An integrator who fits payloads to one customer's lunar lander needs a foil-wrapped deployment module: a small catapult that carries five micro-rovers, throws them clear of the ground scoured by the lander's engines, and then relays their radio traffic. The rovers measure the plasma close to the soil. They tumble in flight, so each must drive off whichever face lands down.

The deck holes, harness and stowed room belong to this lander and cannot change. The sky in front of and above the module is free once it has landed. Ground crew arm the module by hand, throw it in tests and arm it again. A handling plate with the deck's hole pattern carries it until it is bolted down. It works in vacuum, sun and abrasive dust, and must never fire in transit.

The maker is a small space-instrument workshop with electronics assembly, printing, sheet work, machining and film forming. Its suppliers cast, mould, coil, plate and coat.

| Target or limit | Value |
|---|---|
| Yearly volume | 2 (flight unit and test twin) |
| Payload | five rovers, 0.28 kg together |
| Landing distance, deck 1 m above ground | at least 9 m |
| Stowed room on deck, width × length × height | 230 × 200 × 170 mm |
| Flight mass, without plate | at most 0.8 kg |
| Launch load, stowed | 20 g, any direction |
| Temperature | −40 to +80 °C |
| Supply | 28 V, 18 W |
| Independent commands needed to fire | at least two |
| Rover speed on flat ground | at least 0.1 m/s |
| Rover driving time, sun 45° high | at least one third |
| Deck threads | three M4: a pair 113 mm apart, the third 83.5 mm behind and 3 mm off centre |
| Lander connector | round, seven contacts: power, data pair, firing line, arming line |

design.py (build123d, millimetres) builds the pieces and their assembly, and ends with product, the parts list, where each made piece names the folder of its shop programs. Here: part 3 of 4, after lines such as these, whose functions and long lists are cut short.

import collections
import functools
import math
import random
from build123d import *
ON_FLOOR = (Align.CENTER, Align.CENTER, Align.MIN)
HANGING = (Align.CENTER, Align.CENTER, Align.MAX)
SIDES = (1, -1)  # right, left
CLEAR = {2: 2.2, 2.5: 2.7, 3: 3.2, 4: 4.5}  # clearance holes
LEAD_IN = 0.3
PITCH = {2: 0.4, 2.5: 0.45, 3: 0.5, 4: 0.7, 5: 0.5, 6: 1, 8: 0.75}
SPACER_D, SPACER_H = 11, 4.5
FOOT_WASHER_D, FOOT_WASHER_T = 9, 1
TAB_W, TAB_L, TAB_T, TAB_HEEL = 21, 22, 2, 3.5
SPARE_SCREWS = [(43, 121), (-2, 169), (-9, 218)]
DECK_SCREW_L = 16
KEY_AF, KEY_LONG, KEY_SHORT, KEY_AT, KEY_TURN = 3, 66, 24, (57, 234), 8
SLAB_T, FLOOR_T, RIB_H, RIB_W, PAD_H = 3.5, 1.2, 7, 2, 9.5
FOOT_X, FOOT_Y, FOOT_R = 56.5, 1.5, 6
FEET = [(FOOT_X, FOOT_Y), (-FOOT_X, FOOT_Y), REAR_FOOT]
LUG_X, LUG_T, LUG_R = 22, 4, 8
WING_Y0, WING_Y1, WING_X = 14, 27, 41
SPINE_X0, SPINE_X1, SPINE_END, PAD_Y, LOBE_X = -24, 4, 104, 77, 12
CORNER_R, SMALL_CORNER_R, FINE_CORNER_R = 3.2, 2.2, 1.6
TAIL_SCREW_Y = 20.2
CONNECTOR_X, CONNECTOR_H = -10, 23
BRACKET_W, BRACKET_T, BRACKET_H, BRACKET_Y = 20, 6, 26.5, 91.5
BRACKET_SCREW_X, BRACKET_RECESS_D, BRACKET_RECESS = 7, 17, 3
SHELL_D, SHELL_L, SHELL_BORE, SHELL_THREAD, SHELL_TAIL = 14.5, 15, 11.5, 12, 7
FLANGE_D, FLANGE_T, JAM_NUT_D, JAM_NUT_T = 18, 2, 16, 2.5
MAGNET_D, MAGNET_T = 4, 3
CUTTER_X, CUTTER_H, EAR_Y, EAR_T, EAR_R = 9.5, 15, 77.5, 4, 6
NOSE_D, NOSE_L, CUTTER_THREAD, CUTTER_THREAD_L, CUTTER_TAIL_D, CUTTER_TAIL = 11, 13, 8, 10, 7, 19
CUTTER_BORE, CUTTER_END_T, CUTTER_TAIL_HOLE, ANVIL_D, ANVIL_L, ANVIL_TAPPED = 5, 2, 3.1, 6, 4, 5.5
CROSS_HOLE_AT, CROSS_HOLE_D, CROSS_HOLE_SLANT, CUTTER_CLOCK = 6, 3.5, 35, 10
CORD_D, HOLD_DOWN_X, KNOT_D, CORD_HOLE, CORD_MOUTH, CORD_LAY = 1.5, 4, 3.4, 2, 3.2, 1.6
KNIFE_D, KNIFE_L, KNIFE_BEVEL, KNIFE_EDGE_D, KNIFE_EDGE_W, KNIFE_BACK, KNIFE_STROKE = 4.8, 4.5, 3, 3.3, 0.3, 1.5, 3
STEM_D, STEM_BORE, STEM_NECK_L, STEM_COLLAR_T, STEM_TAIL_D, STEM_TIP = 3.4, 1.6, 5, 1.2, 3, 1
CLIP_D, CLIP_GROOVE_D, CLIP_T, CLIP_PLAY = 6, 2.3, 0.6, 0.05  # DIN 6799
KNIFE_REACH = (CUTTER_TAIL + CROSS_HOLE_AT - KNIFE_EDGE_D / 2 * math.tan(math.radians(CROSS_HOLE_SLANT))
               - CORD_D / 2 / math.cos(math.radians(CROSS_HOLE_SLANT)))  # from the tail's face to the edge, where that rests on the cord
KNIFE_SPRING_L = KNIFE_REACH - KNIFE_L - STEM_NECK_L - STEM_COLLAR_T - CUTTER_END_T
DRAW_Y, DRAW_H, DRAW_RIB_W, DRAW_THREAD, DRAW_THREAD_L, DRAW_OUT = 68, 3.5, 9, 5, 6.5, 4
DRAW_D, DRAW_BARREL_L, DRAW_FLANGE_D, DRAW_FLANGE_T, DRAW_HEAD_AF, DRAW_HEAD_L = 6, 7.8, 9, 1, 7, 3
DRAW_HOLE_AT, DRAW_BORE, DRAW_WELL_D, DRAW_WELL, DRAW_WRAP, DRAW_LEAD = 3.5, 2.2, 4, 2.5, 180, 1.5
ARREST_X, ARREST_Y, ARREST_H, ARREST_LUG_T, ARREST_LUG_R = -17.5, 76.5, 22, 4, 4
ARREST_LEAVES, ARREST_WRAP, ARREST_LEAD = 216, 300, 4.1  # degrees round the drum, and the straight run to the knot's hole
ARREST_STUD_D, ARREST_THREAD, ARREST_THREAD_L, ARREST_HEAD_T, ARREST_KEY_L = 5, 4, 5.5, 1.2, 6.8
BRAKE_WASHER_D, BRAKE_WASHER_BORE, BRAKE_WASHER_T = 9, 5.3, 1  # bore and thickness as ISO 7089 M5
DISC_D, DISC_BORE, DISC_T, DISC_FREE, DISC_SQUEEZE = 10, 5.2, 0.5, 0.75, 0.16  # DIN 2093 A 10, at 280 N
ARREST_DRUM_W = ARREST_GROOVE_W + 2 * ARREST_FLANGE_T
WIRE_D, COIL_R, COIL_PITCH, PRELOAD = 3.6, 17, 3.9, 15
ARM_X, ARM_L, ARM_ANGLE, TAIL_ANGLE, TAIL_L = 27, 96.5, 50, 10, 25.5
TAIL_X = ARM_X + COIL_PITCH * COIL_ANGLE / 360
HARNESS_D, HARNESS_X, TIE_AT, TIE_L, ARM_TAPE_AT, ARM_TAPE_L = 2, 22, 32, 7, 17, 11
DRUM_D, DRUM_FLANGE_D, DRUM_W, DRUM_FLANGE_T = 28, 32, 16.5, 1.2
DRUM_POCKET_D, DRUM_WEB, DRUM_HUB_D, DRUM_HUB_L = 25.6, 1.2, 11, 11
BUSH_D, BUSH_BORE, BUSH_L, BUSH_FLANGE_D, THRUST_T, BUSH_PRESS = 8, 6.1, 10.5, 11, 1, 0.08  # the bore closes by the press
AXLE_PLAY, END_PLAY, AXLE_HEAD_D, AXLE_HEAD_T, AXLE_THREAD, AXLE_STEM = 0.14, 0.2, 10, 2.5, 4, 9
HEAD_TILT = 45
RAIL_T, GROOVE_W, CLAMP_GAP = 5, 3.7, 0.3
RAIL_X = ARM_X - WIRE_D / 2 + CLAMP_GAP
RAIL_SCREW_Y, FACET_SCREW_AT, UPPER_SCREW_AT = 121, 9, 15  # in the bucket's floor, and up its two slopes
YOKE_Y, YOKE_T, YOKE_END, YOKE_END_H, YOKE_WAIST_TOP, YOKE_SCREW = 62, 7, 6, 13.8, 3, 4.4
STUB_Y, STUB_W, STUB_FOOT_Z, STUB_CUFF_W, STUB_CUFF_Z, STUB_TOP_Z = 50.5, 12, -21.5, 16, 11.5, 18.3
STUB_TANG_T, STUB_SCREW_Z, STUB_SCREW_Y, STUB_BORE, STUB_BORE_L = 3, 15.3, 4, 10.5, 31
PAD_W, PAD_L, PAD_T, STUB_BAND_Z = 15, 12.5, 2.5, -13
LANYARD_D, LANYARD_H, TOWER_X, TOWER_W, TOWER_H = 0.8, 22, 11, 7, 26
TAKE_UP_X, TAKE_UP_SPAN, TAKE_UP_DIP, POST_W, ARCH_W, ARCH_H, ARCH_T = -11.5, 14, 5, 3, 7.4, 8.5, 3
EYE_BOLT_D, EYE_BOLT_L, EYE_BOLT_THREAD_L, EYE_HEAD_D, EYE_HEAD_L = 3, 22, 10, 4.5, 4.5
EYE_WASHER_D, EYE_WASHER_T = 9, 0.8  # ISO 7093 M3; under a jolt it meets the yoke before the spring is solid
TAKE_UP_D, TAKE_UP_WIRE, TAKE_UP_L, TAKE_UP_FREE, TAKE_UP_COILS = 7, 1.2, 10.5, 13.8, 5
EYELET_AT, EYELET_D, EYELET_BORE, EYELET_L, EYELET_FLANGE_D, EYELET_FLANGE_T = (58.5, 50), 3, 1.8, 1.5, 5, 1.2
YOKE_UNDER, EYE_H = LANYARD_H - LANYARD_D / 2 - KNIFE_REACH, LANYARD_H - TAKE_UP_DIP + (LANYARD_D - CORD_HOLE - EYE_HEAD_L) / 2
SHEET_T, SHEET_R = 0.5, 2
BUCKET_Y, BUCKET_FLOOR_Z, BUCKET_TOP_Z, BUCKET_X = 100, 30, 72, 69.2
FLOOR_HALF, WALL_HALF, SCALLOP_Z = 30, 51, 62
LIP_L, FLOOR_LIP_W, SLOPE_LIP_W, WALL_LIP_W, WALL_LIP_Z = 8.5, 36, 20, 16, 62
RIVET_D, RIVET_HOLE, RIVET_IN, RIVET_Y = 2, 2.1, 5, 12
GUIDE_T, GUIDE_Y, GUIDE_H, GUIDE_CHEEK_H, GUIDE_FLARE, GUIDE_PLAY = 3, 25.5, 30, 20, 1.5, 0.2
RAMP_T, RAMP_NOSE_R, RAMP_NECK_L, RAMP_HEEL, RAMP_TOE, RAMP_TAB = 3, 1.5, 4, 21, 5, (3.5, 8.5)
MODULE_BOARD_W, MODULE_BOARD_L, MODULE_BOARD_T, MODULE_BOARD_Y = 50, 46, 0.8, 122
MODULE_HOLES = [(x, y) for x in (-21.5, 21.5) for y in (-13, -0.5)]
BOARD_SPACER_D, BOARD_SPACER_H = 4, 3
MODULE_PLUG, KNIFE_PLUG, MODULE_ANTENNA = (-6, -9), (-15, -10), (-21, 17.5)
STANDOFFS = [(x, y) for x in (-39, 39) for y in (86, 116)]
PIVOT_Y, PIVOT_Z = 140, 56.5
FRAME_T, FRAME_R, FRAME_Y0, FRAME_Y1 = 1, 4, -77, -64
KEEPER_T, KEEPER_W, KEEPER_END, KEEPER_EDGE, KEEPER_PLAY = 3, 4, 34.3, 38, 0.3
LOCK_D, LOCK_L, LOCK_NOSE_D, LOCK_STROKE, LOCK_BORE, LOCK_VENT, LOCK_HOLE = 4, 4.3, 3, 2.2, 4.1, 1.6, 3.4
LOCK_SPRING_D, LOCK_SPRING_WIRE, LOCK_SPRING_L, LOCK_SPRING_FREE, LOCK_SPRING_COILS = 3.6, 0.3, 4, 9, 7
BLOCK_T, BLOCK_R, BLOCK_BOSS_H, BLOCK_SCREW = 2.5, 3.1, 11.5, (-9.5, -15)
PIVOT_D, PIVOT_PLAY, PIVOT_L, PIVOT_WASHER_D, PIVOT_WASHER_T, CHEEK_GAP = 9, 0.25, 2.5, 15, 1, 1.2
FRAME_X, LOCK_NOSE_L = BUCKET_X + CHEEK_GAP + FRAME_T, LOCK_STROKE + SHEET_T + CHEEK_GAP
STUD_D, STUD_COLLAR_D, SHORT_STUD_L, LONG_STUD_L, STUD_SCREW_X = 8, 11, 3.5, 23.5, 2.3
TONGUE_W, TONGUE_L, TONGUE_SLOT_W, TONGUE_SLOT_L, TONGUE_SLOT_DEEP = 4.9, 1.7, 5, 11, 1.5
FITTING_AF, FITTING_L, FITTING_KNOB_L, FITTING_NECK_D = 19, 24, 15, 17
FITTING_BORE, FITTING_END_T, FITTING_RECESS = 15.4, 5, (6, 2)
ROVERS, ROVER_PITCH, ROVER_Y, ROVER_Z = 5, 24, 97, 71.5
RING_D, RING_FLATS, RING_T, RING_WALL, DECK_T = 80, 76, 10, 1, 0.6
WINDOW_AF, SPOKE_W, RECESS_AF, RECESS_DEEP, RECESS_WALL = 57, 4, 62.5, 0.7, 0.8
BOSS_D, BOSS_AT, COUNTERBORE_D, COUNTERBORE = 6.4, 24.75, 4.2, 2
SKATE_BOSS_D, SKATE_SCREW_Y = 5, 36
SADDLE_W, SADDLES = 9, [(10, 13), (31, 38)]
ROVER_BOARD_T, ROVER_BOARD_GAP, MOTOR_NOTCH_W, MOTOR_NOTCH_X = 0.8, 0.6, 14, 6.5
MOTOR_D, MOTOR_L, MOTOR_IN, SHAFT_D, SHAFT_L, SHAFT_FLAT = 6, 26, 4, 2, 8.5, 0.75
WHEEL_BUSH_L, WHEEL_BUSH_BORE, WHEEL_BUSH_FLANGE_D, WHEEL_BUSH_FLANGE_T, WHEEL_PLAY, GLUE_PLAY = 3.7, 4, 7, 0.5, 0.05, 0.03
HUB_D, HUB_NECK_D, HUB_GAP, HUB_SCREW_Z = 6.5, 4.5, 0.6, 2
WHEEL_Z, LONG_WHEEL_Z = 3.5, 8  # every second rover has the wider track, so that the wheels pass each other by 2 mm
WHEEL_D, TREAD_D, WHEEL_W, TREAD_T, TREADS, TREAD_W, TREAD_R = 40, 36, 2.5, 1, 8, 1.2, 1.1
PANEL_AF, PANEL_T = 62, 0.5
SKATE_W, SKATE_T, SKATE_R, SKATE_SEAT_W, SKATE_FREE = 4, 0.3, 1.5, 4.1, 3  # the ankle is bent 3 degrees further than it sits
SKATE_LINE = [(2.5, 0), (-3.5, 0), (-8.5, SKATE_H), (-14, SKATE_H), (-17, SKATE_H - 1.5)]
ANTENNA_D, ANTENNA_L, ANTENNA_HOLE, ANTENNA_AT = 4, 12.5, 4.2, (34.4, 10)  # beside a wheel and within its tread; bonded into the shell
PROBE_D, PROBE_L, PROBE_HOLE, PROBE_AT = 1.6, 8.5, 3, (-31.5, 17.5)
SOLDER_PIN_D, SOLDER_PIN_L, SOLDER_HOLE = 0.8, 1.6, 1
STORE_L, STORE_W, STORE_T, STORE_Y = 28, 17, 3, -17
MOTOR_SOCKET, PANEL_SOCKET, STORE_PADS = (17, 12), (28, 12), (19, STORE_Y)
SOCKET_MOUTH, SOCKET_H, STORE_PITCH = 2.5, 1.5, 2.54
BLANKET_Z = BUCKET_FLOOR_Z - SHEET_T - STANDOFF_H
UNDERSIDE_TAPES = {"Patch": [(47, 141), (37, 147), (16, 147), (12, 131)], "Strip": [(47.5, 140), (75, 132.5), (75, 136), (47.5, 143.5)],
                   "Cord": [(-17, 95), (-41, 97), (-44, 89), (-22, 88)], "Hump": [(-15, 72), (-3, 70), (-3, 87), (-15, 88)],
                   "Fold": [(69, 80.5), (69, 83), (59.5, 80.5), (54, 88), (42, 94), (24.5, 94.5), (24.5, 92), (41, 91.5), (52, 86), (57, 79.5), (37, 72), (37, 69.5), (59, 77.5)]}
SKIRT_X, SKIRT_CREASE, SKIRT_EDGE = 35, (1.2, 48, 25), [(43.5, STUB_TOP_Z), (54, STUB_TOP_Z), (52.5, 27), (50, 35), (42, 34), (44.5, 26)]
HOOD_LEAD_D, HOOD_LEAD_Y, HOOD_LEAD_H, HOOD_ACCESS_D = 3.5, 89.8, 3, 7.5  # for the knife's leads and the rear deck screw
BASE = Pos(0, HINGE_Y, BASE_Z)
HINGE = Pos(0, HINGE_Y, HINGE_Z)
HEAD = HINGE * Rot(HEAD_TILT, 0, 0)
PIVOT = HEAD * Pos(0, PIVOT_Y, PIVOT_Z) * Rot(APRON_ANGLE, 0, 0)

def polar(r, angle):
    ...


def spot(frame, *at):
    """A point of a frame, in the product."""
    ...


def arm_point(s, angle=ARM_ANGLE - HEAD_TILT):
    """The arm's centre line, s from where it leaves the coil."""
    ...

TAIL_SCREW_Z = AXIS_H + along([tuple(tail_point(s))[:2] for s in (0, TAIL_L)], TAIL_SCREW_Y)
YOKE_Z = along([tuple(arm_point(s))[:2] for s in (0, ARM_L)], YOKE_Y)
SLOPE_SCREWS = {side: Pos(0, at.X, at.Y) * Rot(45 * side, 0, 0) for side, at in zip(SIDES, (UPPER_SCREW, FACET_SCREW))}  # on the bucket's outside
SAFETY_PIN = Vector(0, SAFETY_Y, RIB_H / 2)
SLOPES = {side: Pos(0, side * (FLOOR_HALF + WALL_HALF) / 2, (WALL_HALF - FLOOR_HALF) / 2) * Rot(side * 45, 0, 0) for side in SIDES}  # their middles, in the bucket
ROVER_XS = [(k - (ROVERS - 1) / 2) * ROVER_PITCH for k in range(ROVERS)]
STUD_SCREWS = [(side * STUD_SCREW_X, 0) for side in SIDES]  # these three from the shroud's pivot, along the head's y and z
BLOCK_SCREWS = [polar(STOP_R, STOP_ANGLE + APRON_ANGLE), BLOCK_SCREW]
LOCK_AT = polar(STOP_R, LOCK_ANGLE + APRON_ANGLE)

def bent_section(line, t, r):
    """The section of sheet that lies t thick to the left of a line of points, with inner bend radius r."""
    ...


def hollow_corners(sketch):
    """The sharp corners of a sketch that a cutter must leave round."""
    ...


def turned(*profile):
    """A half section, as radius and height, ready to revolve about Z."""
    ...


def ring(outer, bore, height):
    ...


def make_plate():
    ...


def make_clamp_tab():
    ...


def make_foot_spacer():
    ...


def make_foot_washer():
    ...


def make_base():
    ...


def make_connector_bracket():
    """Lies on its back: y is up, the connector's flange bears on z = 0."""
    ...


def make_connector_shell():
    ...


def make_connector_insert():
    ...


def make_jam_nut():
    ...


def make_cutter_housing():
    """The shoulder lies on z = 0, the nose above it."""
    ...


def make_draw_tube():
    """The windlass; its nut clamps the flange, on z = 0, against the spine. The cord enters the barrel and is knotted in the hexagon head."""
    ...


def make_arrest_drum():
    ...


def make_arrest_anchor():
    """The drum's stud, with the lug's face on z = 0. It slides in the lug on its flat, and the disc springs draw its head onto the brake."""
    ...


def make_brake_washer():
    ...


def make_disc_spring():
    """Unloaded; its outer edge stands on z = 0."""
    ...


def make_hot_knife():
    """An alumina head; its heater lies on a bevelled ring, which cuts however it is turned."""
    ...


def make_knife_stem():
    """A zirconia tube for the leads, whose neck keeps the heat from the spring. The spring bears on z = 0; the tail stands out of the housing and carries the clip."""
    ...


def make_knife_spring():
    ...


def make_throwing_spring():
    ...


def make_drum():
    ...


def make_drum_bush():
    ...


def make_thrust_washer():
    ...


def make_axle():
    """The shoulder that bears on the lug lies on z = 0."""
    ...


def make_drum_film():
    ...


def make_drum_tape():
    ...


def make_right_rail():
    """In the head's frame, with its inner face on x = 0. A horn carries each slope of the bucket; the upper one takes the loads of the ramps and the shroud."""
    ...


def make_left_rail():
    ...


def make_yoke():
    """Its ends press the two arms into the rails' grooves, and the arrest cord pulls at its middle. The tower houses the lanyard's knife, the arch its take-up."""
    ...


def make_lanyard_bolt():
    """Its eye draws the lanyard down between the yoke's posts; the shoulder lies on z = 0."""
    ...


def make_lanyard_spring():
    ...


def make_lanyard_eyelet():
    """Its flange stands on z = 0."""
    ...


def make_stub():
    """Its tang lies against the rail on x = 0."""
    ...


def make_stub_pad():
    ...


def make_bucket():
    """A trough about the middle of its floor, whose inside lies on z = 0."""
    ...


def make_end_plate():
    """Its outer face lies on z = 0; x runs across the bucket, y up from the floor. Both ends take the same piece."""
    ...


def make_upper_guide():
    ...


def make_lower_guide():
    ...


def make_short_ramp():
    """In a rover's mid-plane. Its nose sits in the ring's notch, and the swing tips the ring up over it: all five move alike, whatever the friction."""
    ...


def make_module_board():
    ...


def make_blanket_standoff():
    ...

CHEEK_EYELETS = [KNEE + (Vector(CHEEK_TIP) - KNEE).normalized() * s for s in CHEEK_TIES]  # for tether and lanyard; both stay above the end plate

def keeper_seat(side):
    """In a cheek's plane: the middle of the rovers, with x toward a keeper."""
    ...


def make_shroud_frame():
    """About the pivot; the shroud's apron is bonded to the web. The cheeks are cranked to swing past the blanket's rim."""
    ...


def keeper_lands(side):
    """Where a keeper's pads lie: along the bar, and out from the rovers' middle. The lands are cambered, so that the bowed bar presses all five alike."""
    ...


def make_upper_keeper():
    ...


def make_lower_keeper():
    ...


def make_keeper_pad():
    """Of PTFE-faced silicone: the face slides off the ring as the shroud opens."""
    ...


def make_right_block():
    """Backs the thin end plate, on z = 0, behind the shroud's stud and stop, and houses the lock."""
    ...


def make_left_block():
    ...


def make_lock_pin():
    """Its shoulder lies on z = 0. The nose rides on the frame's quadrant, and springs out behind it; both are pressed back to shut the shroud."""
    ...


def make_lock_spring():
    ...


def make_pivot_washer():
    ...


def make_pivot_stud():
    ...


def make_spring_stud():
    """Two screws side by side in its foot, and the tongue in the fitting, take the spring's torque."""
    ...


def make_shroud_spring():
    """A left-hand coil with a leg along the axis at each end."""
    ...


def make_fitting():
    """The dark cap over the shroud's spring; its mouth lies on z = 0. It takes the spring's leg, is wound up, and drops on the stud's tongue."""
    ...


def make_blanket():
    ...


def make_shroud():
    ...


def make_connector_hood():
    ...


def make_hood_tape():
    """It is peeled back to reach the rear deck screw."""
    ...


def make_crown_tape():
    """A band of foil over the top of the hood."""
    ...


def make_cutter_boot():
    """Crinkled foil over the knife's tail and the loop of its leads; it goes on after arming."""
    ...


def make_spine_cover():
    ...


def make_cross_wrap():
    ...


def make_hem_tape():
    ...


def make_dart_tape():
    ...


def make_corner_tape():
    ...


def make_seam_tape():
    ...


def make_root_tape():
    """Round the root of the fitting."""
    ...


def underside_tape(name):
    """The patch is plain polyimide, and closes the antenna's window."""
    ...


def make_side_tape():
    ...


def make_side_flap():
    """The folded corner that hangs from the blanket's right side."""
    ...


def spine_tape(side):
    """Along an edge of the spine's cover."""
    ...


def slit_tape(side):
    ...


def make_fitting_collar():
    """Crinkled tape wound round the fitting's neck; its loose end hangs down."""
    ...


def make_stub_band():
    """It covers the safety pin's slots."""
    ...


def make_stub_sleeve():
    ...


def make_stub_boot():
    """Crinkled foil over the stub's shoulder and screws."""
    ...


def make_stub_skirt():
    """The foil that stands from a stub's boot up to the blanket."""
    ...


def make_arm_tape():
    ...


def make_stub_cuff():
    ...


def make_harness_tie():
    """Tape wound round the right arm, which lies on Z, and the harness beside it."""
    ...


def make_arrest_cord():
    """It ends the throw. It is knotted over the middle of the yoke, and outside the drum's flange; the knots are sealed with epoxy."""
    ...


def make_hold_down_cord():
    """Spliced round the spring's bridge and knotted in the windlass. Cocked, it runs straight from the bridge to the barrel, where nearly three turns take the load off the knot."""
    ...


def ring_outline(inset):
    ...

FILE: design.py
def make_half_shell():
    """The rover's mid-plane is z = 0; two of these, one turned over about y, make the ring. The solar panel lies in a recess, below the rim."""
    high, ledge = RING_T / 2, ROVER_BOARD_T / 2
    outside, room = ring_outline(0), ring_outline(RING_WALL)
    with BuildPart() as shell:
        with BuildSketch() as walls:  # rim, screw bosses and the saddles of motors and bushes
            add(outside)
            add(room, mode=Mode.SUBTRACT)
            with PolarLocations(BOSS_AT * math.sqrt(2) + 4, 4, 45):
                SlotCenterToCenter(8, BOSS_D)
            with PolarLocations(SKATE_SCREW_Y + 4, 2, 90):
                SlotCenterToCenter(8, SKATE_BOSS_D)
            for x0, x1 in SADDLES:
                with GridLocations(x0 + x1, 0, 2, 1):
                    Rectangle(x1 - x0, SADDLE_W)
            add(outside, mode=Mode.INTERSECT)
            fillet(hollow_corners(walls.sketch_local), FINE_CORNER_R)
        extrude(amount=high)
        with BuildSketch(mode=Mode.PRIVATE) as windows:
            RegularPolygon(WINDOW_AF / 2, 8, major_radius=False, rotation=22.5)
            Rectangle(SPOKE_W, RING_D, mode=Mode.SUBTRACT)
            Rectangle(RING_D, SADDLE_W, mode=Mode.SUBTRACT)
            fillet(windows.vertices(), CORNER_R)
        with BuildSketch(Plane.XY.offset(high)):  # deck under the solar panel
            add(outside)
            add(windows.sketch, mode=Mode.SUBTRACT)
        extrude(amount=-RECESS_DEEP - DECK_T)
        with BuildSketch(Plane.XY.offset(high - DECK_T)) as pockets:  # it is thinned from within, round the recess
            add(room)
            RegularPolygon(RECESS_AF / 2 + RECESS_WALL, 8, major_radius=False, rotation=22.5, mode=Mode.SUBTRACT)
            for k, width in enumerate((SADDLE_W, BOSS_D, SKATE_BOSS_D, BOSS_D)):
                Rectangle(RING_D, width, rotation=45 * k, mode=Mode.SUBTRACT)
            fillet(pockets.vertices(), FINE_CORNER_R)
        extrude(amount=-RECESS_DEEP, mode=Mode.SUBTRACT)
        with BuildSketch(Plane.XY.offset(high)) as recess:
            RegularPolygon(RECESS_AF / 2, 8, major_radius=False, rotation=22.5)
            fillet(recess.vertices(), SMALL_CORNER_R)
        extrude(amount=-RECESS_DEEP, mode=Mode.SUBTRACT)
        with Locations((0, 0, high)):  # seats that keep the skates from turning
            Box(SKATE_SEAT_W, RING_D + 1, SKATE_T, align=HANGING, mode=Mode.SUBTRACT)
        with BuildSketch() as seat:  # the board lies between the bosses
            add(room)
            fillet([v for v in seat.vertices() if abs(v.Y) > 1], FINE_CORNER_R)
        extrude(amount=ledge, mode=Mode.SUBTRACT)
        Cylinder(MOTOR_D / 2, RING_D, rotation=(0, 90, 0), mode=Mode.SUBTRACT)
        with Locations(*[(BOSS_AT, side * BOSS_AT, high) for side in SIDES]):
            CounterBoreHole(CLEAR[2] / 2, COUNTERBORE_D / 2, COUNTERBORE)
        with Locations(*[(x, side * y, high) for x, y in ((-BOSS_AT, BOSS_AT), (0, SKATE_SCREW_Y)) for side in SIDES]):
            Hole(2 / 2)  # M2
        for at, d in ((ANTENNA_AT, ANTENNA_HOLE), (PROBE_AT, PROBE_HOLE)):
            with Locations(at):
                Hole(d / 2)
    return shell.part


ROVER_HOLES = [(a * BOSS_AT, b * BOSS_AT) for a in SIDES for b in SIDES]


def make_rover_board():
    edge = ring_outline(RING_WALL + ROVER_BOARD_GAP)
    with BuildPart() as board:
        with BuildSketch():
            add(edge)
            with GridLocations(2 * MOTOR_NOTCH_X + RING_D, 0, 2, 1):
                RectangleRounded(RING_D, MOTOR_NOTCH_W, 2, mode=Mode.SUBTRACT)
            with Locations(*ROVER_HOLES):
                Circle(CLEAR[2] / 2, mode=Mode.SUBTRACT)
            with Locations(*[(side * x, y) for x, y in (ANTENNA_AT, PROBE_AT) for side in SIDES]):
                Circle(SOLDER_HOLE / 2, mode=Mode.SUBTRACT)
        extrude(amount=ROVER_BOARD_T)
    return board.part


def make_gearmotor():
    """Its face lies on z = 0."""
    with BuildPart() as motor:
        Cylinder(MOTOR_D / 2 - 0.015, MOTOR_L, align=HANGING)  # h9
        chamfer(motor.edges().filter_by(GeomType.CIRCLE), 0.2)
        Hole(SHAFT_D / 2 + 0.02, 5)
    return motor.part


def make_gearmotor_shaft():
    with BuildPart() as shaft:
        with Locations((0, 0, -5)):
            Cylinder(SHAFT_D / 2 - 0.01, SHAFT_L + 5, align=ON_FLOOR)
        with Locations((SHAFT_FLAT, 0, 1)):
            Box(SHAFT_D, SHAFT_D, SHAFT_L, align=(Align.MIN, Align.CENTER, Align.MIN), mode=Mode.SUBTRACT)
    return shaft.part


def make_wheel_bush():
    """Clamped between the half shells, with its flange on the ring's flat at z = 0; it takes the landing off the gearhead."""
    r, flange = (MOTOR_D - GLUE_PLAY) / 2, WHEEL_BUSH_FLANGE_D / 2
    with BuildPart() as bush:
        revolve(turned((0, WHEEL_BUSH_FLANGE_T), (flange, WHEEL_BUSH_FLANGE_T), (flange, 0), (r, 0), (r, LEAD_IN - WHEEL_BUSH_L),
                       (r - LEAD_IN, -WHEEL_BUSH_L), (0, -WHEEL_BUSH_L)), Axis.Z)
        Hole(WHEEL_BUSH_BORE / 2)
    return bush.part


def wheel(out):
    """Journal, hub, spokes and tread in one piece, from the ring's flat at z = 0; the spokes run on as teeth that grip the soil."""
    journal, hub = (WHEEL_BUSH_BORE - WHEEL_PLAY) / 2, HUB_D / 2
    with BuildPart() as piece:
        with BuildSketch(Plane.XY.offset(out)) as web:
            Circle(TREAD_D / 2)
            Circle(TREAD_D / 2 - TREAD_T, mode=Mode.SUBTRACT)
            with PolarLocations(WHEEL_D / 4, TREADS, 180 / TREADS):
                Rectangle(WHEEL_D / 2, TREAD_W)
            fillet(hollow_corners(web.sketch_local), TREAD_R)
        extrude(amount=WHEEL_W)
        revolve(turned((0, -WHEEL_BUSH_L), (journal - LEAD_IN, -WHEEL_BUSH_L), (journal, LEAD_IN - WHEEL_BUSH_L), (journal, HUB_GAP), (hub, HUB_GAP),
                       (hub, WHEEL_Z), (0, WHEEL_Z)), Axis.Z)
        if out > WHEEL_Z:
            with Locations((0, 0, out)):
                Cylinder(HUB_NECK_D / 2, out - WHEEL_Z, align=HANGING)
        Hole(SHAFT_D / 2)
        with Locations(Pos(0, 0, HUB_SCREW_Z) * Rot(0, 90, 0)):
            Hole(2 / 2)  # M2
    return piece.part


def make_wheel():
    return wheel(WHEEL_Z)


def make_long_wheel():
    return wheel(LONG_WHEEL_Z)


def make_skate():
    """The tail skid. In the bucket it presses on the next rover's with 1 N, and so spreads the thrown stack at 0.1 m/s; its toe is turned down to slide past."""
    with BuildPart() as skate:
        extrude(Plane.YZ * bent_section(SKATE_LINE[::-1], SKATE_T, SKATE_R), amount=SKATE_W / 2, both=True)
        Hole(CLEAR[2] / 2, 1)
    return skate.part


def board_post(d, length):
    """An antenna or a probe that stands on z = 0, with its pin through the board."""
    with BuildPart() as post:
        Cylinder(d / 2, length, align=ON_FLOOR)
        fillet(post.edges().sort_by(Axis.Z)[-1], d / 4)
        Cylinder(SOLDER_PIN_D / 2, SOLDER_PIN_L, align=HANGING)
    return post.part


def make_solar_panel():
    with BuildPart() as panel:
        with BuildSketch():
            RegularPolygon(PANEL_AF / 2, 8, major_radius=False, rotation=22.5)
        extrude(amount=PANEL_T)
        with BuildSketch(Plane.XY.offset(PANEL_T)):  # gaps between the six cells
            Rectangle(0.8, PANEL_AF)
            with GridLocations(0, PANEL_AF / 3, 1, 2):
                Rectangle(PANEL_AF, 0.8)
        extrude(amount=-0.2, mode=Mode.SUBTRACT)
    return panel.part


def make_supercapacitor():
    with BuildPart() as store:
        with BuildSketch():
            RectangleRounded(STORE_L, STORE_W, 1.5)
        extrude(amount=STORE_T)
    return store.part


# ---------------------------------------------------------------- standard parts

CAP_HEADS = {2: (3.8, 2, 1.5), 2.5: (4.5, 2.5, 2), 4: (7, 4, 3)}  # ISO 4762: head diameter, height, key
BUTTON_HEADS = {2: (4, 1.6, 1.3), 2.5: (4.7, 1.4, 1.5), 3: (5.7, 1.65, 2)}  # ISO 7380, and ISO 7045 (M2) with its cross as a socket
SUNK_HEAD_D = 4.5  # ISO 10642, M2
NUTS = {2: (4, 1.6), 3: (5.5, 2.4), 4: (7, 3.2), 5: (8, 2.5), 8: (13, 4)}  # ISO 4032, and the thin nut ISO 4035 with a fine thread (M5, M8): across flats, height


def screw(d, length, heads=CAP_HEADS):
    across, high, key = heads[d]
    crown = [(across / 2, 0.9 * high), (0.45 * across, high)] if heads is CAP_HEADS else [(across / 2, 0.2 * high), (0.42 * across, 0.6 * high), (0.25 * across, high)]
    with BuildPart() as piece:
        revolve(turned((0, -length), (0.38 * d, -length), (d / 2, 0.12 * d - length), (d / 2, 0), (across / 2, 0), *crown, (0, high)), Axis.Z)
        with BuildSketch(Plane.XY.offset(high)):
            RegularPolygon(key / 2, 6, major_radius=False)
        extrude(amount=-0.55 * high, mode=Mode.SUBTRACT)
    return piece.part


def make_pivot_screw():
    head = SUNK_HEAD_D / 2
    with BuildPart() as piece:
        revolve(turned((0, -6), (0.8, -6), (1, -5.8), (1, 1 - head), (head, 0), (0, 0)), Axis.Z)
        with BuildSketch():
            RegularPolygon(1.3 / 2, 6, major_radius=False)
        extrude(amount=-0.9, mode=Mode.SUBTRACT)
    return piece.part


def set_screw(d, length):
    with BuildPart() as piece:
        Cylinder(d / 2, length, align=HANGING)
        chamfer(piece.edges().sort_by(Axis.Z)[0], 0.12 * d)
        with BuildSketch():
            RegularPolygon(d / 4, 6, major_radius=False)
        extrude(amount=-0.4 * length, mode=Mode.SUBTRACT)
    return piece.part


def nut(d):
    across, high = NUTS[d]
    with BuildPart() as piece:
        with BuildSketch():
            RegularPolygon(across / 2, 6, major_radius=False)
        extrude(amount=high)
        revolve(turned((d / 2, 0), (across / 2 - 0.05, 0), (0.6 * across, 0.2 * high), (0.6 * across, 0.8 * high), (across / 2 - 0.05, high), (d / 2, high)), Axis.Z, mode=Mode.INTERSECT)
    return piece.part


def make_lanyard_nut():
    """ISO 10511, M3: its nylon insert keeps the setting."""
    body, high = nut(EYE_BOLT_D), NUTS[EYE_BOLT_D][1]
    with BuildPart() as piece:
        add(body)
        revolve(turned((EYE_BOLT_D / 2, high), (2.6, high), (2.6, 3.6), (2.2, 4), (EYE_BOLT_D / 2, 4)), Axis.Z)
    return piece.part


def make_knife_clip():
    with BuildPart() as clip:
        add(ring(CLIP_D, CLIP_GROOVE_D, CLIP_T))
        Box(CLIP_D, 0.85 * CLIP_GROOVE_D, CLIP_T, align=(Align.MIN, Align.CENTER, Align.MIN), mode=Mode.SUBTRACT)
    return clip.part


def make_rivet():
    grip = 2 * SHEET_T
    head = [(RIVET_D / 2, 0), (1.75, 0), (1.4, 0.7), (0.7, 1.1), (0, 1.2)]
    with BuildPart() as rivet:
        revolve(turned(*head, *[(r, -grip - z) for r, z in head[::-1]]), Axis.Z)
    return rivet.part


def make_hex_key():
    with BuildPart() as key:
        with BuildLine():
            FilletPolyline((-KEY_SHORT, 0), (0, 0), (0, -KEY_LONG), radius=4)
        with BuildSketch(Plane.YZ.offset(-KEY_SHORT)):
            RegularPolygon(KEY_AF / 2, 6, major_radius=False)
        sweep()
    return key.part

# ---------------------------------------------------------------- where the pieces stand

def both(frame, x, y=0, z=0, turn=1):
    """A place on each side, right first, with z pointing outward (turn = -1: inward)."""
    return [frame * Pos(side * x, y, z) * Rot(0, 90 * side * turn, 0) for side in SIDES]


def copies(name, *numbers):
    return [f"{name}-{k}" for k in (range(1, numbers[0] + 1) if len(numbers) == 1 else numbers)]


OVER = Rot(0, 180, 0)
BRACKET = BASE * Pos(CONNECTOR_X, BRACKET_Y + BRACKET_T, PAD_H) * Rot(90, 0, 0)
CONNECTOR = BASE * Pos(CONNECTOR_X, BRACKET_Y + BRACKET_T, CONNECTOR_H) * Rot(-90, 0, 0)
CUTTER = BASE * Pos(CUTTER_X, EAR_Y, CUTTER_H) * Rot(90, 0, 0) * Rot(0, 0, CUTTER_CLOCK)
YOKE = HEAD * Pos(0, YOKE_Y, YOKE_Z)
KNIFE_TAILS = [CUTTER * Pos(0, 0, -CUTTER_TAIL), YOKE * Pos(TOWER_X, 0, YOKE_UNDER)]
KNIFE_SEAT = CUTTER_END_T + KNIFE_SPRING_L
DRAW_AXIS = BASE * Pos(SPINE_X1, DRAW_Y, DRAW_H) * Plane.YZ.location
DRAW_LEAD_ANGLE = math.degrees(math.atan(2 * DRAW_LEAD / (DRAW_D + CORD_D)))
DRAW = DRAW_AXIS * Rot(0, 0, 180 - CROSS_HOLE_SLANT + DRAW_WRAP + DRAW_LEAD_ANGLE)
BRIDGE = HEAD * Pos(HOLD_DOWN_X, *tuple(arm_point(ARM_L))[:2])
ARREST = BASE * Pos(ARREST_X, ARREST_Y, ARREST_H) * Plane.YZ.location
ARREST_DRUM = ARREST * Rot(0, 0, ARREST_LEAVES + ARREST_WRAP)
DISC_STACK, DISC_STACK_H = ARREST * Pos(0, 0, -ARREST_LUG_T - BRAKE_WASHER_T) * OVER, 2 * (DISC_FREE - DISC_SQUEEZE)
TAKE_UP = YOKE * Pos(TAKE_UP_X, 0, ARCH_H - TAKE_UP_L)
BUCKET = HEAD * Pos(0, BUCKET_Y, BUCKET_FLOOR_Z)
BOARD = HEAD * Pos(0, MODULE_BOARD_Y, BUCKET_FLOOR_Z - SHEET_T - BOARD_SPACER_H) * OVER
BOARD_HOLES = [BOARD * Pos(x, y) for x, y in MODULE_HOLES]
STUBS = [HEAD * Pos(side * (RAIL_X + RAIL_T), STUB_Y) * Rot(0, 0, 90 - 90 * side) for side in SIDES]
OPENER = PIVOT * Plane.YZ.offset(BUCKET_X).location
FITTING = OPENER * Pos(0, 0, LONG_STUD_L - TONGUE_SLOT_DEEP + FITTING_END_T - FITTING_L)
BLOCKS = HEAD * Pos(0, PIVOT_Y, PIVOT_Z)
LOCKS = both(BLOCKS, BUCKET_X - SHEET_T - LOCK_STROKE, *LOCK_AT)
RIVETS = [BUCKET * Pos(side * (BUCKET_X - RIVET_IN), 0, 0) * place * Pos(0, 0, SHEET_T) for side in SIDES for way in SIDES
          for place in (Pos(0, way * RIVET_Y), Pos(0, way * WALL_HALF, WALL_LIP_Z - BUCKET_FLOOR_Z) * Rot(90 * way, 0, 0), SLOPES[way])]
BUCKET_SCREWS = [HEAD * Pos(side * (RAIL_X + RAIL_T / 2), 0, 0) * place for side in SIDES
                 for place in (Pos(0, RAIL_SCREW_Y, BUCKET_FLOOR_Z), *[at * Pos(0, 0, SHEET_T) for at in SLOPE_SCREWS.values()])]
KEEPERS = {side: PIVOT * Plane.YZ.location * keeper_seat(side) * Plane((0, -KEEPER_T / 2, 0), (0, 0, 1), (0, 1, 0)).location for side in SIDES}
CORD_FINISH = "#c9b48e fabric"
SEATS = [HEAD * Pos(x, ROVER_Y, ROVER_Z) * Plane.YZ.location for x in ROVER_XS]
HALVES = [seat * turn for seat in SEATS for turn in (Location(), OVER)]
AXLES = [half * Pos(RING_FLATS / 2, 0, 0) * Plane.YZ.location for half in HALVES]


def lead(body, frame, *points):
    """Points of a cable, each with the way in which it runs there."""
    at = [spot(frame, *p) for p in points]
    ways = [(b - a).normalized() for a, b in zip(at, at[1:])]
    return [[body, list(p), list((m + n).normalized())] for p, m, n in zip(at, ways[:1] + ways, ways + ways[-1:])]


def to_plug(shift, plug):
    """Under the spring's bridge to a plug of the module board."""
    x, y, bridge = -plug[0], MODULE_BOARD_Y + plug[1] - SOCKET_MOUTH, arm_point(ARM_L)
    z = BUCKET_FLOOR_Z - SHEET_T - BOARD_SPACER_H - MODULE_BOARD_T - SOCKET_H
    return lead("arm", HEAD * shift, (x + 2, 86, 22.4), (x + 2, bridge.X - 2, bridge.Y - 3.2), (x + 2, bridge.X + 2, bridge.Y - 3.1), (x, y - 3, z), (x, y, z))


def harness(off):
    """Under the arrest drum, along the spine and over the safety pin's way, in a slack loop past the right drum, up the right arm and over the yoke."""
    shift = Pos(off, 0, 0)
    tied = [(HARNESS_X, *tuple(arm_point(s))[:2]) for s in (TIE_AT - 1, TIE_AT + TIE_L, TIE_AT + TIE_L + 2)]
    return (lead("base", BASE * shift, (-12.5, 78, 11), (-12.5, DRAW_Y, 8.4), (-12.5, SAFETY_PIN.Y, RIB_H + 0.3), (-10, 34, 3.8), (-7, 22, 3.5), (-1, 14.5, 8), (7, 13, 17), (16, 7, 28))
            + lead("arm", HEAD * shift, (21, 17, 16), *tied, (20.2, 50, 25), (19.7, 54.7, 27), (16, 57.5, 27.3), (15.8, 66, 27.2), (13, 74, 25)) + to_plug(shift, MODULE_PLUG))


def knife_leads(e):
    """One lead of each knife: out through the stem, and round a loop that leaves it free to slide."""
    tip = -KNIFE_STROKE - CLIP_T - STEM_TIP
    starts = [lead(body, tail, *[(0, 0.8 * e, z) for z in (KNIFE_REACH - KNIFE_L, tip + 1, tip)]) for body, tail in zip(KNIVES, KNIFE_TAILS)]
    return [starts[0] + lead("base", BASE * Pos(0, 0, e), (9, 102.8, 14.8), (7, 103.8, 13.8), (4.8, 101, 12.5), (4.7, 92.5, 12.5),
                             *[(x, HOOD_LEAD_Y, PAD_H + HOOD_LEAD_H) for x in (2.2, -4)], (-8.3 + e, 88, 12), (-10 + e, 83, 11.4)) + harness(1.9 + e),
            starts[1] + lead("arm", HEAD * Pos(e, 0, 0), (TOWER_X, YOKE_Y + 0.6, 15), (TOWER_X, YOKE_Y + 2.4, 14.6), (TOWER_X + 0.5, YOKE_Y + 6, 16.2), (14, 78, 20))
            + to_plug(Pos(e, 0, 0), KNIFE_PLUG)]


def from_cheek(side, eyelet, lean):
    """A cord that is made fast in an eyelet of a cheek, and runs down outside it."""
    _, y, z = spot(HEAD.inverse() * PIVOT, 0, eyelet.X, eyelet.Y)
    return lead("shroud", HEAD, *[(side * (FRAME_X + out), y + lean * down, z - down) for out, down in ((-FRAME_T, 0), (0.3, 0.1), (0.7, 1.5), (0.6, 7))])


def lanyard():
    """Of prestretched Vectran, 700 N; it is renewed for each throw. Once cut, its ends run out through the eyelets."""
    y, z = EYELET_AT
    left, right = (from_cheek(side, CHEEK_EYELETS[1], -0.1) + lead("arm", HEAD, *[(side * (BUCKET_X + out), y, z + up) for out, up in (
        (1.8, 5), (1.6, 2), (1.1, 0.9), (0, 0.4), (-EYELET_L, 0.1))]) for side in SIDES[::-1])
    post = TAKE_UP_SPAN / 2
    half = [(post + 1.5, 0), (post, 0), (post - 1.3, -0.45), (EYE_HEAD_D / 2, 0.3 - TAKE_UP_DIP), (1.2, -TAKE_UP_DIP)]
    across = [(TAKE_UP_X + x, 0, LANYARD_H + h) for x, h in [(-x, h) for x, h in half] + half[::-1]] + [(TOWER_X - side * TOWER_W / 2, 0, LANYARD_H) for side in SIDES]
    return left + lead("arm", YOKE, *across) + [[body, at, [-v for v in way]] for body, at, way in right[::-1]]


def tether(side):
    """Of braided nylon, 300 N. It is tied to length with the shroud open and the locks in, and lies folded beside the end plate."""
    spare_hole = (2 * BUCKET_Y - PIVOT_Y + STUD_SCREW_X, PIVOT_Z)
    slack = [(69, 63), (76, 57), (80, 48), (83, 40), (96, 38.5), (96, 35), (72.5, 34.5), (71, 39), (71.5, 50), (69, 53), (68, 41), (64.5, 41), (65, 52), spare_hole]
    return from_cheek(side, CHEEK_EYELETS[0], 0.2) + lead("arm", HEAD, *[(side * (BUCKET_X + 0.8), *p) for p in slack], (side * (BUCKET_X - SHEET_T), *spare_hole))


def rover_leads(k):
    """The panels' leads are long enough to be plugged in with the half shell lying beside the board."""
    runs, z = [], ROVER_BOARD_T / 2 + SOCKET_H
    (mx, my), (px, py), (sx, sy), back = MOTOR_SOCKET, PANEL_SOCKET, STORE_PADS, RING_FLATS / 2 - MOTOR_IN - MOTOR_L
    for e in (-0.5, 0.5):
        for half in HALVES[2 * k:2 * k + 2]:
            runs.append((half, (back, -e, z), (back - 1.5, -e, z), (back - 4.5 - e, 3, z), (back - 4.5 - e, my - 3, z), (back - 1.5, my + e, z), (mx - SOCKET_MOUTH, my + e, z)))
            runs.append((half, (20, 16 - e, RING_T / 2 - RECESS_DEEP), (18.5, 16 - e, z + 1.2), (8, 17 - e, z + 1), (5 - e, 21.5, z + 1), (9, 26 + e, z + 1), (15, 25.5 + e, z + 0.8),
                         (20, 20 + e, z + 0.3), (px - 3, 19 + e, z), (px + e, py + 4.5, z), (px + e, py + SOCKET_MOUTH, z)))
        y = sy + e * STORE_PITCH
        runs.append((SEATS[k], (STORE_L / 2, y, -2.6), (sx - 2, y, -2.6), (sx - 0.3, y, -1.4), (sx, y, -ROVER_BOARD_T / 2)))
    return [{"d": 0.5, "finish": "red plastic" if n < len(runs) / 2 else "black plastic", "through": lead(f"rover {k + 1}", *run)} for n, run in enumerate(runs)]


def put(names, frame, way, travel):
    """A step of the assembly: these copies come from that way of a frame."""
    return {"put": [names] if isinstance(names, str) else names, "from": [round(v, 6) for v in spot(frame, *way) - spot(frame, 0, 0, 0)], "travel": travel}


def steer(names, frame, *moves):
    """A step with several straight moves, from the place outward."""
    return {"put": names, "path": [spot(frame, *move) - spot(frame, 0, 0, 0) for move in moves]}


def from_sides(name, travel, each=1, way=1):
    return [put([f"{name}-{k * each + n + 1}" for n in range(each)], BASE, (side * way, 0, 0), travel) for k, side in enumerate(SIDES)]


UP, DOWN = (0, 0, 1), (0, 0, -1)
ROVER_PIECES = {"Half shell": 2, "Rover board": 1, "Supercapacitor": 1, "Antenna": 2, "Plasma probe": 2, "Gearmotor": 2, "Wheel bush": 2, "Ring screw": 4,
                "Solar panel": 2, "Skate": 4, "Skate screw": 4}
WHEEL_AXLES = {name: [m for m in range(2 * ROVERS) if m // 2 % 2 == wide] for wide, name in enumerate(("Wheel", "Long wheel"))}
WHEEL_COPIES = {m: f"{name}-{n}" for name, axles in WHEEL_AXLES.items() for n, m in enumerate(axles, 1)}
KNIVES = {"knife": ("cut", "base", "Cutter housing-1"), "shroud knife": ("cut lanyard", "arm", "Yoke-1")}  # body: its joint, what carries it, its housing
FRAME_COPIES = ["Shroud frame-1", "Upper keeper-1", "Lower keeper-1", *copies("Keeper pad", 2 * ROVERS)]
BLANKET_TAPES = [*[f"{name} tape-1" for name in ("Root", "Side", "Right slit", "Left slit", *UNDERSIDE_TAPES)], "Side flap-1"]
MODULE_AERIAL = f"Antenna-{2 * ROVERS + 1}"
LOCK_NAMES = ("right lock", "left lock")
WHEELS = [f"rover {k + 1} {side} wheel" for k in range(ROVERS) for side in ("right", "left")]


def knife_order(k):
    tail = KNIFE_TAILS[k - 1]
    return [put(f"Knife spring-{k}", tail, UP, 32), put([f"Hot knife-{k}", f"Knife stem-{k}"], tail, UP, 40), put(f"Knife clip-{k}", tail, (0, -1, 0), 10)]


def rover_order(k):
    seat, n = SEATS[k], k + 1
    upper, lower = 2 * n - 1, 2 * n
    steps = [{"put": [f"Rover board-{n}"]}, put(f"Supercapacitor-{n}", seat, DOWN, 10)]
    for m in (upper, lower):  # each panel is bonded to its half shell, and plugged in before the ring is closed
        steps += [put([f"Antenna-{m}", f"Plasma probe-{m}"], HALVES[m - 1], UP, 10),
                  {"group": f"shell {m}", "steps": [{"put": [f"Half shell-{m}"]}, put(f"Solar panel-{m}", HALVES[m - 1], UP, 10)]}]
    steps += [put(f"@shell {lower}", seat, DOWN, 20), *[put([f"Gearmotor-{m}", f"Gearmotor shaft-{m}"], seat, UP, 20) for m in (upper, lower)], put(f"@shell {upper}", seat, UP, 20)]
    for m in (upper, lower):
        half, axle = HALVES[m - 1], AXLES[m - 1]
        steps += [put(copies("Ring screw", 2 * m - 1, 2 * m), half, UP, 25), *[put(copy, axle, UP, 12) for copy in (f"Wheel bush-{m}", WHEEL_COPIES[m - 1])],
                  put(f"Hub set screw-{m}", axle, (1, 0, 0), 45), *[put(copies(name, 2 * m - 1, 2 * m), half, UP, 25) for name in ("Skate", "Skate screw")]]
    opened = {copy: [0, *polar(190, HEAD_TILT + 45)] for copy in FRAME_COPIES}  # the frame is swung open on its studs
    return [{"group": f"rover {n}", "steps": steps}, {**put(f"@rover {n}", HEAD, UP, 100), "aside": opened}]


if __name__ == "__main__":
    deck_screw, spacer, washer = screw(4, DECK_SCREW_L), make_foot_spacer(), make_foot_washer()
    drum, bush, thrust, axle, film, tape = make_drum(), make_drum_bush(), make_thrust_washer(), make_axle(), make_drum_film(), make_drum_tape()
    stub, pad, end_plate, rivet, standoff = make_stub(), make_stub_pad(), make_end_plate(), make_rivet(), make_blanket_standoff()
    shell, board, store, motor, shaft = make_half_shell(), make_rover_board(), make_supercapacitor(), make_gearmotor(), make_gearmotor_shaft()
    wheel_bush, short_wheel, long_wheel, panel, skate = make_wheel_bush(), make_wheel(), make_long_wheel(), make_solar_panel(), make_skate()
    antenna, probe = board_post(ANTENNA_D, ANTENNA_L), board_post(PROBE_D, PROBE_L)
    keeper_pad, lock_pin, lock_spring, pivot_screw = make_keeper_pad(), make_lock_pin(), make_lock_spring(), make_pivot_screw()
    ring_screw, skate_screw, stop_screw, hub_screw, small_nut = screw(2, 8), screw(2, 4), screw(2, 3), set_screw(2, 2.5), nut(2)
    bucket_screw, board_screw, yoke_screw, stub_screw = screw(2.5, 5, BUTTON_HEADS), screw(2, 6, BUTTON_HEADS), screw(2.5, 10), screw(2.5, 8)
    foot_top, drum_face = SLAB_T + FOOT_WASHER_T, LUG_X + THRUST_T + DRUM_W
    tail_top = WIRE_D / 2 / math.cos(math.radians(TAIL_ANGLE)) + 0.38 * 3 * math.tan(math.radians(TAIL_ANGLE))
    band, sleeve, cuff, boot = make_stub_band(), make_stub_sleeve(), make_stub_cuff(), make_stub_boot()
    knife, knife_stem, knife_spring, knife_clip = make_hot_knife(), make_knife_stem(), make_knife_spring(), make_knife_clip()
    ramp, eyelet, brake_washer, disc_spring = make_short_ramp(), make_lanyard_eyelet(), make_brake_washer(), make_disc_spring()
    assembly = Compound(children=[
        Location() * make_plate(),  # Plate-1
        *[BASE * Pos(x, y, -SPACER_H) * spacer for x, y in FEET],  # Foot spacer
        BASE * make_base(),  # Base-1
        *[BASE * Pos(x, y, SLAB_T) * washer for x, y in FEET],  # Foot washer
        BASE * Pos(*FEET[0], foot_top) * make_clamp_tab(),  # Clamp tab-1
        *[BASE * Pos(x, y, foot_top + TAB_T * (x == FOOT_X)) * deck_screw for x, y in FEET],  # Deck screw
        *[Pos(x, y, CAP_HEADS[4][1]) * OVER * deck_screw for x, y in SPARE_SCREWS],  # Flight screw
        Pos(*KEY_AT, KEY_AF / 2) * Rot(0, 0, KEY_TURN) * make_hex_key(),  # Hex key-1
        BRACKET * make_connector_bracket(),  # Connector bracket-1
        *[BRACKET * Pos(side * BRACKET_SCREW_X, -PAD_H, BRACKET_T / 2) * Rot(90, 0, 0) * screw(2.5, 14) for side in SIDES],  # Bracket screw
        BRACKET * Pos(0, BRACKET_H, BRACKET_T / 2) * Rot(90, 0, 0) * ring(MAGNET_D, 0, MAGNET_T),  # Magnet-1
        CONNECTOR * make_connector_shell(),  # Connector shell-1
        CONNECTOR * make_connector_insert(),  # Connector insert-1
        CONNECTOR * Pos(0, 0, BRACKET_RECESS - BRACKET_T - JAM_NUT_T) * make_jam_nut(),  # Connector nut-1
        CUTTER * make_cutter_housing(),  # Cutter housing-1
        *[place * Pos(0, 0, CUTTER_END_T) * knife_spring for place in KNIFE_TAILS],  # Knife spring
        *[place * Pos(0, 0, KNIFE_REACH - KNIFE_L) * knife for place in KNIFE_TAILS],  # Hot knife
        *[place * Pos(0, 0, KNIFE_SEAT) * knife_stem for place in KNIFE_TAILS],  # Knife stem
        *[place * Pos(0, 0, -KNIFE_STROKE - CLIP_T) * Rot(0, 0, 90) * knife_clip for place in KNIFE_TAILS],  # Knife clip
        CUTTER * Pos(0, 0, NOSE_L) * set_screw(ANVIL_D, ANVIL_L),  # Anvil screw-1
        CUTTER * Pos(0, 0, -EAR_T) * OVER * Rot(0, 0, 30 + CUTTER_CLOCK) * nut(CUTTER_THREAD),  # Cutter nut-1
        DRAW * make_draw_tube(),  # Draw tube-1
        DRAW_AXIS * Pos(0, 0, SPINE_X0 - SPINE_X1) * OVER * nut(DRAW_THREAD),  # Draw nut-1
        ARREST * make_arrest_anchor(),  # Arrest anchor-1
        ARREST_DRUM * Pos(0, 0, BRAKE_WASHER_T) * make_arrest_drum(),  # Arrest drum-1
        *[ARREST * Pos(0, 0, z) * brake_washer for z in (0, BRAKE_WASHER_T + ARREST_DRUM_W)],  # Brake washer
        *[DISC_STACK * Pos(0, 0, z) * ring(DISC_D, BRAKE_WASHER_BORE, BRAKE_WASHER_T) for z in (-BRAKE_WASHER_T, DISC_STACK_H)],  # Disc washer
        *[DISC_STACK * place * Pos(0, 0, -DISC_SQUEEZE) * disc_spring for place in (Location(), Pos(0, 0, DISC_STACK_H) * OVER)],  # Disc spring
        DISC_STACK * Pos(0, 0, DISC_STACK_H + BRAKE_WASHER_T) * nut(ARREST_THREAD),  # Adjuster nut-1
        BASE * Pos(0, 0, PAD_H) * make_connector_hood(),  # Connector hood-1
        BASE * Pos(0, 0, PAD_H) * make_hood_tape(),  # Hood tape-1
        BASE * Pos(0, 0, PAD_H) * make_crown_tape(),  # Crown tape-1
        BASE * make_cutter_boot(),  # Cutter boot-1
        BASE * Pos(0, 0, RIB_H) * make_spine_cover(),  # Spine cover-1
        BASE * Pos(0, 0, RIB_H) * spine_tape(1),  # Right spine tape-1
        BASE * Pos(0, 0, RIB_H) * spine_tape(-1),  # Left spine tape-1
        BASE * Pos(0, 0, RIB_H) * make_cross_wrap(),  # Cross wrap-1
        *[place * thrust for place in both(HINGE, LUG_X)],  # Thrust washer
        *[place * drum for place in both(HINGE, LUG_X + THRUST_T)],  # Drum
        *[place * bush for place in both(HINGE, LUG_X + THRUST_T + DRUM_HUB_L)],  # Drum bush
        *[place * axle for place in both(HINGE, LUG_X)],  # Axle
        *[place * nut(AXLE_THREAD) for place in both(HINGE, LUG_X - LUG_T, turn=-1)],  # Axle nut
        *[place * film for place in both(HINGE, drum_face)],  # Drum film
        *[place * tape for place in both(HINGE, drum_face)],  # Drum tape
        HINGE * make_throwing_spring(),  # Throwing spring-1
        HEAD * Pos(ARM_X, *tuple(arm_point(TIE_AT))[:2]) * Rot(ARM_ANGLE - HEAD_TILT - 90, 0, 0) * make_harness_tie(),  # Harness tie-1
        HEAD * Pos(ARM_X, *tuple(arm_point(ARM_TAPE_AT))[:2]) * Rot(ARM_ANGLE - HEAD_TILT - 90, 0, 0) * make_arm_tape(),  # Arm tape-1
        *[BASE * Pos(side * TAIL_X, TAIL_SCREW_Y, TAIL_SCREW_Z + tail_top + 3) * set_screw(3, 3) for side in SIDES],  # Tail screw
        HEAD * Pos(RAIL_X, 0, 0) * make_right_rail(),  # Right rail-1
        HEAD * Pos(-RAIL_X, 0, 0) * make_left_rail(),  # Left rail-1
        YOKE * make_yoke(),  # Yoke-1
        YOKE * Pos(TAKE_UP_X, 0, EYE_H) * make_lanyard_bolt(),  # Lanyard bolt-1
        TAKE_UP * make_lanyard_spring(),  # Lanyard spring-1
        TAKE_UP * OVER * ring(EYE_WASHER_D, CLEAR[EYE_BOLT_D], EYE_WASHER_T),  # Lanyard washer-1
        TAKE_UP * OVER * Pos(0, 0, EYE_WASHER_T) * make_lanyard_nut(),  # Lanyard nut-1
        *[place * Pos(side * YOKE_SCREW, 0) * yoke_screw for place in both(HEAD, RAIL_X + RAIL_T, YOKE_Y, YOKE_Z) for side in SIDES],  # Yoke screw
        *[place * stub for place in STUBS],  # Stub
        *[place * Pos(STUB_TANG_T, side * STUB_SCREW_Y, STUB_SCREW_Z) * Rot(0, 90, 0) * stub_screw for place in STUBS for side in SIDES],  # Stub screw
        *[place * Pos(STUB_W / 2, 0, STUB_FOOT_Z - PAD_T) * pad for place in STUBS],  # Stub pad
        *[place * band for place in STUBS],  # Stub band
        *[place * sleeve for place in STUBS],  # Stub sleeve
        *[place * cuff for place in STUBS],  # Stub cuff
        *[place * boot for place in STUBS],  # Stub boot
        *[HEAD * Pos(side * SKIRT_X, 0, 0) * make_stub_skirt() for side in SIDES],  # Stub skirt
        BUCKET * make_bucket(),  # Bucket-1
        *[BUCKET * Plane((side * BUCKET_X, 0, 0), (0, -side, 0), (-side, 0, 0)).location * end_plate for side in SIDES],  # End plate
        *[place * rivet for place in RIVETS],  # Rivet
        *[place * eyelet for place in both(HEAD, BUCKET_X, *EYELET_AT)],  # Lanyard eyelet
        BUCKET * Pos(0, GUIDE_T / 2 + GUIDE_Y) * Rot(90, 0, 0) * make_upper_guide(),  # Upper guide-1
        BUCKET * Pos(0, GUIDE_T / 2 - GUIDE_Y) * Rot(90, 0, 0) * make_lower_guide(),  # Lower guide-1
        *[BUCKET * Plane.YZ.offset(x - RAMP_T / 2).location * ramp for x in ROVER_XS],  # Short ramp
        *[place * bucket_screw for place in BUCKET_SCREWS],  # Bucket screw
        BOARD * make_module_board(),  # Module board-1
        *[place * OVER * ring(BOARD_SPACER_D, CLEAR[2], BOARD_SPACER_H) for place in BOARD_HOLES],  # Board spacer
        *[place * OVER * Pos(0, 0, BOARD_SPACER_H + SHEET_T) * board_screw for place in BOARD_HOLES],  # Board screw
        *[place * Pos(0, 0, MODULE_BOARD_T) * small_nut for place in BOARD_HOLES],  # Board nut
        *[HEAD * Pos(x, y, BLANKET_Z) * standoff for x, y in STANDOFFS],  # Blanket standoff
        HEAD * make_blanket(),  # Blanket-1
        HEAD * make_root_tape(),  # Root tape-1
        HEAD * underside_tape("Patch"),  # Patch tape-1
        HEAD * underside_tape("Strip"),  # Strip tape-1
        HEAD * underside_tape("Cord"),  # Cord tape-1
        HEAD * underside_tape("Hump"),  # Hump tape-1
        HEAD * underside_tape("Fold"),  # Fold tape-1
        HEAD * make_side_tape(),  # Side tape-1
        HEAD * make_side_flap(),  # Side flap-1
        HEAD * slit_tape(1),  # Right slit tape-1
        HEAD * slit_tape(-1),  # Left slit tape-1
        BLOCKS * Plane.YZ.offset(BUCKET_X - SHEET_T).location * make_right_block(),  # Right pivot block-1
        BLOCKS * Plane.YZ.offset(SHEET_T - BUCKET_X).location * make_left_block(),  # Left pivot block-1
        *[place * stop_screw for place in both(BLOCKS, BUCKET_X, *BLOCK_SCREWS[0])],  # Stop screw
        *[place * stop_screw for place in both(BLOCKS, BUCKET_X, *BLOCK_SCREW)],  # Block screw
        *[place * lock_pin for place in LOCKS],  # Lock pin
        *[place * Pos(0, 0, -LOCK_L - LOCK_SPRING_L) * lock_spring for place in LOCKS],  # Lock spring
        *[place * make_pivot_washer() for place in both(PIVOT, BUCKET_X)],  # Pivot washer
        *[place * Pos(0, x) * pivot_screw for place in both(BLOCKS, BUCKET_X - SHEET_T - BLOCK_T, turn=-1) for x, _ in STUD_SCREWS],  # Pivot screw
        OPENER * make_spring_stud(),  # Spring stud-1
        both(BLOCKS, BUCKET_X)[1] * Rot(0, 0, 90) * make_pivot_stud(),  # Pivot stud-1
        OPENER * Pos(0, 0, PIVOT_WASHER_T - 0.1) * make_shroud_spring(),  # Shroud spring-1
        FITTING * make_fitting(),  # Fitting-1
        FITTING * make_fitting_collar(),  # Fitting collar-1
        FITTING * Pos(0, 0, FITTING_L - FITTING_RECESS[1]) * screw(3, 6, BUTTON_HEADS),  # Fitting screw-1
        PIVOT * make_shroud_frame(),  # Shroud frame-1
        KEEPERS[1] * make_upper_keeper(),  # Upper keeper-1
        KEEPERS[-1] * make_lower_keeper(),  # Lower keeper-1
        *[KEEPERS[side] * Pos(land) * Rot(90, 0, 0) * keeper_pad for side in SIDES for land in keeper_lands(side)],  # Keeper pad
        HEAD * make_shroud(),  # Shroud-1
        HEAD * make_hem_tape(),  # Hem tape-1

        HEAD * make_dart_tape(),  # Dart tape-1
        HEAD * make_corner_tape(),  # Corner tape-1
        HEAD * make_seam_tape(),  # Seam tape-1
        Location() * make_arrest_cord(),  # Arrest cord-1
        Location() * make_hold_down_cord(),  # Hold-down cord-1
        *[place * shell for place in HALVES],  # Half shell
        *[place * Pos(0, 0, -ROVER_BOARD_T / 2) * board for place in SEATS],  # Rover board
        *[place * Pos(0, STORE_Y, -ROVER_BOARD_T / 2 - STORE_T) * store for place in SEATS],  # Supercapacitor
        *[place * antenna for place in [*[half * Pos(*ANTENNA_AT, ROVER_BOARD_T / 2) for half in HALVES], BOARD * Pos(*MODULE_ANTENNA, MODULE_BOARD_T)]],  # Antenna
        *[place * Pos(*PROBE_AT, ROVER_BOARD_T / 2) * probe for place in HALVES],  # Plasma probe
        *[place * Pos(BOSS_AT, side * BOSS_AT, RING_T / 2 - COUNTERBORE) * ring_screw for place in HALVES for side in SIDES],  # Ring screw
        *[place * Pos(0, 0, RING_T / 2 - RECESS_DEEP) * panel for place in HALVES],  # Solar panel
        *[place * Rot(0, 0, turn) * Pos(0, SKATE_SCREW_Y, RING_T / 2 - SKATE_T) * skate for place in HALVES for turn in (0, 180)],  # Skate
        *[place * Pos(0, side * SKATE_SCREW_Y, RING_T / 2) * skate_screw for place in HALVES for side in SIDES],  # Skate screw
        *[place * Pos(0, 0, -MOTOR_IN) * motor for place in AXLES],  # Gearmotor
        *[place * Pos(0, 0, -MOTOR_IN) * shaft for place in AXLES],  # Gearmotor shaft
        *[place * wheel_bush for place in AXLES],  # Wheel bush
        *[place * Pos(HUB_D / 2, 0, HUB_SCREW_Z) * Rot(0, 90, 0) * hub_screw for place in AXLES],  # Hub set screw
        *[AXLES[m] * short_wheel for m in WHEEL_AXLES["Wheel"]],  # Wheel
        *[AXLES[m] * long_wheel for m in WHEEL_AXLES["Long wheel"]],  # Long wheel
    ])

    def made(folder, material, finish, **more):
        return {"folder": folder, "material": material, "finish": finish, **more}

    def thread(male, d, z0, z1):
        return {"male": male, "d": d, "pitch": PITCH.get(d, 0.75), "from": [0, 0, z0], "to": [0, 0, z1]}

    STRONG, PLAIN, SPRINGY, FILM = "aluminium 7075-T6", "aluminium 6061-T6", "stainless spring steel 301", "PPSU"
    TAPE = {"bought": "polyimide tape 25 mm, cut to shape", "material": "polyimide film", "finish": "gold", "flexible": True}
    CORD = {"material": "cord", "finish": CORD_FINISH, "flexible": True}
    RECEPTACLE = "DC power inlet 28 V 5 A with data pair: miniature circular jam-nut receptacle, M12 x 0.75 mounting thread with a flat, 7 sockets"
    KNIFE = "thermal knife element 28 V 15 W: platinum heater on an alumina head, with a hollow zirconia stem"
    GEARMOTOR = "planetary gear motor 6 mm, 3 V 0.15 A, 256:1, 60 rpm, 0.02 N m, dry lubricated for vacuum"
    CONNECTOR_BACK = BRACKET_Y + BRACKET_T - SHELL_TAIL
    tail_way = Vector(0, *polar(-TAIL_L + WING_Y0 - 6, TAIL_ANGLE))

    product = {
        "name": "COLMENA lunar micro-rover catapult",
        "yearly": 2,  # a flight unit and its test twin
        "pieces": {
            "Plate": made("plate", PLAIN, "aluminium"),
            "Clamp tab": made("clamp_tab", PLAIN, "aluminium"),
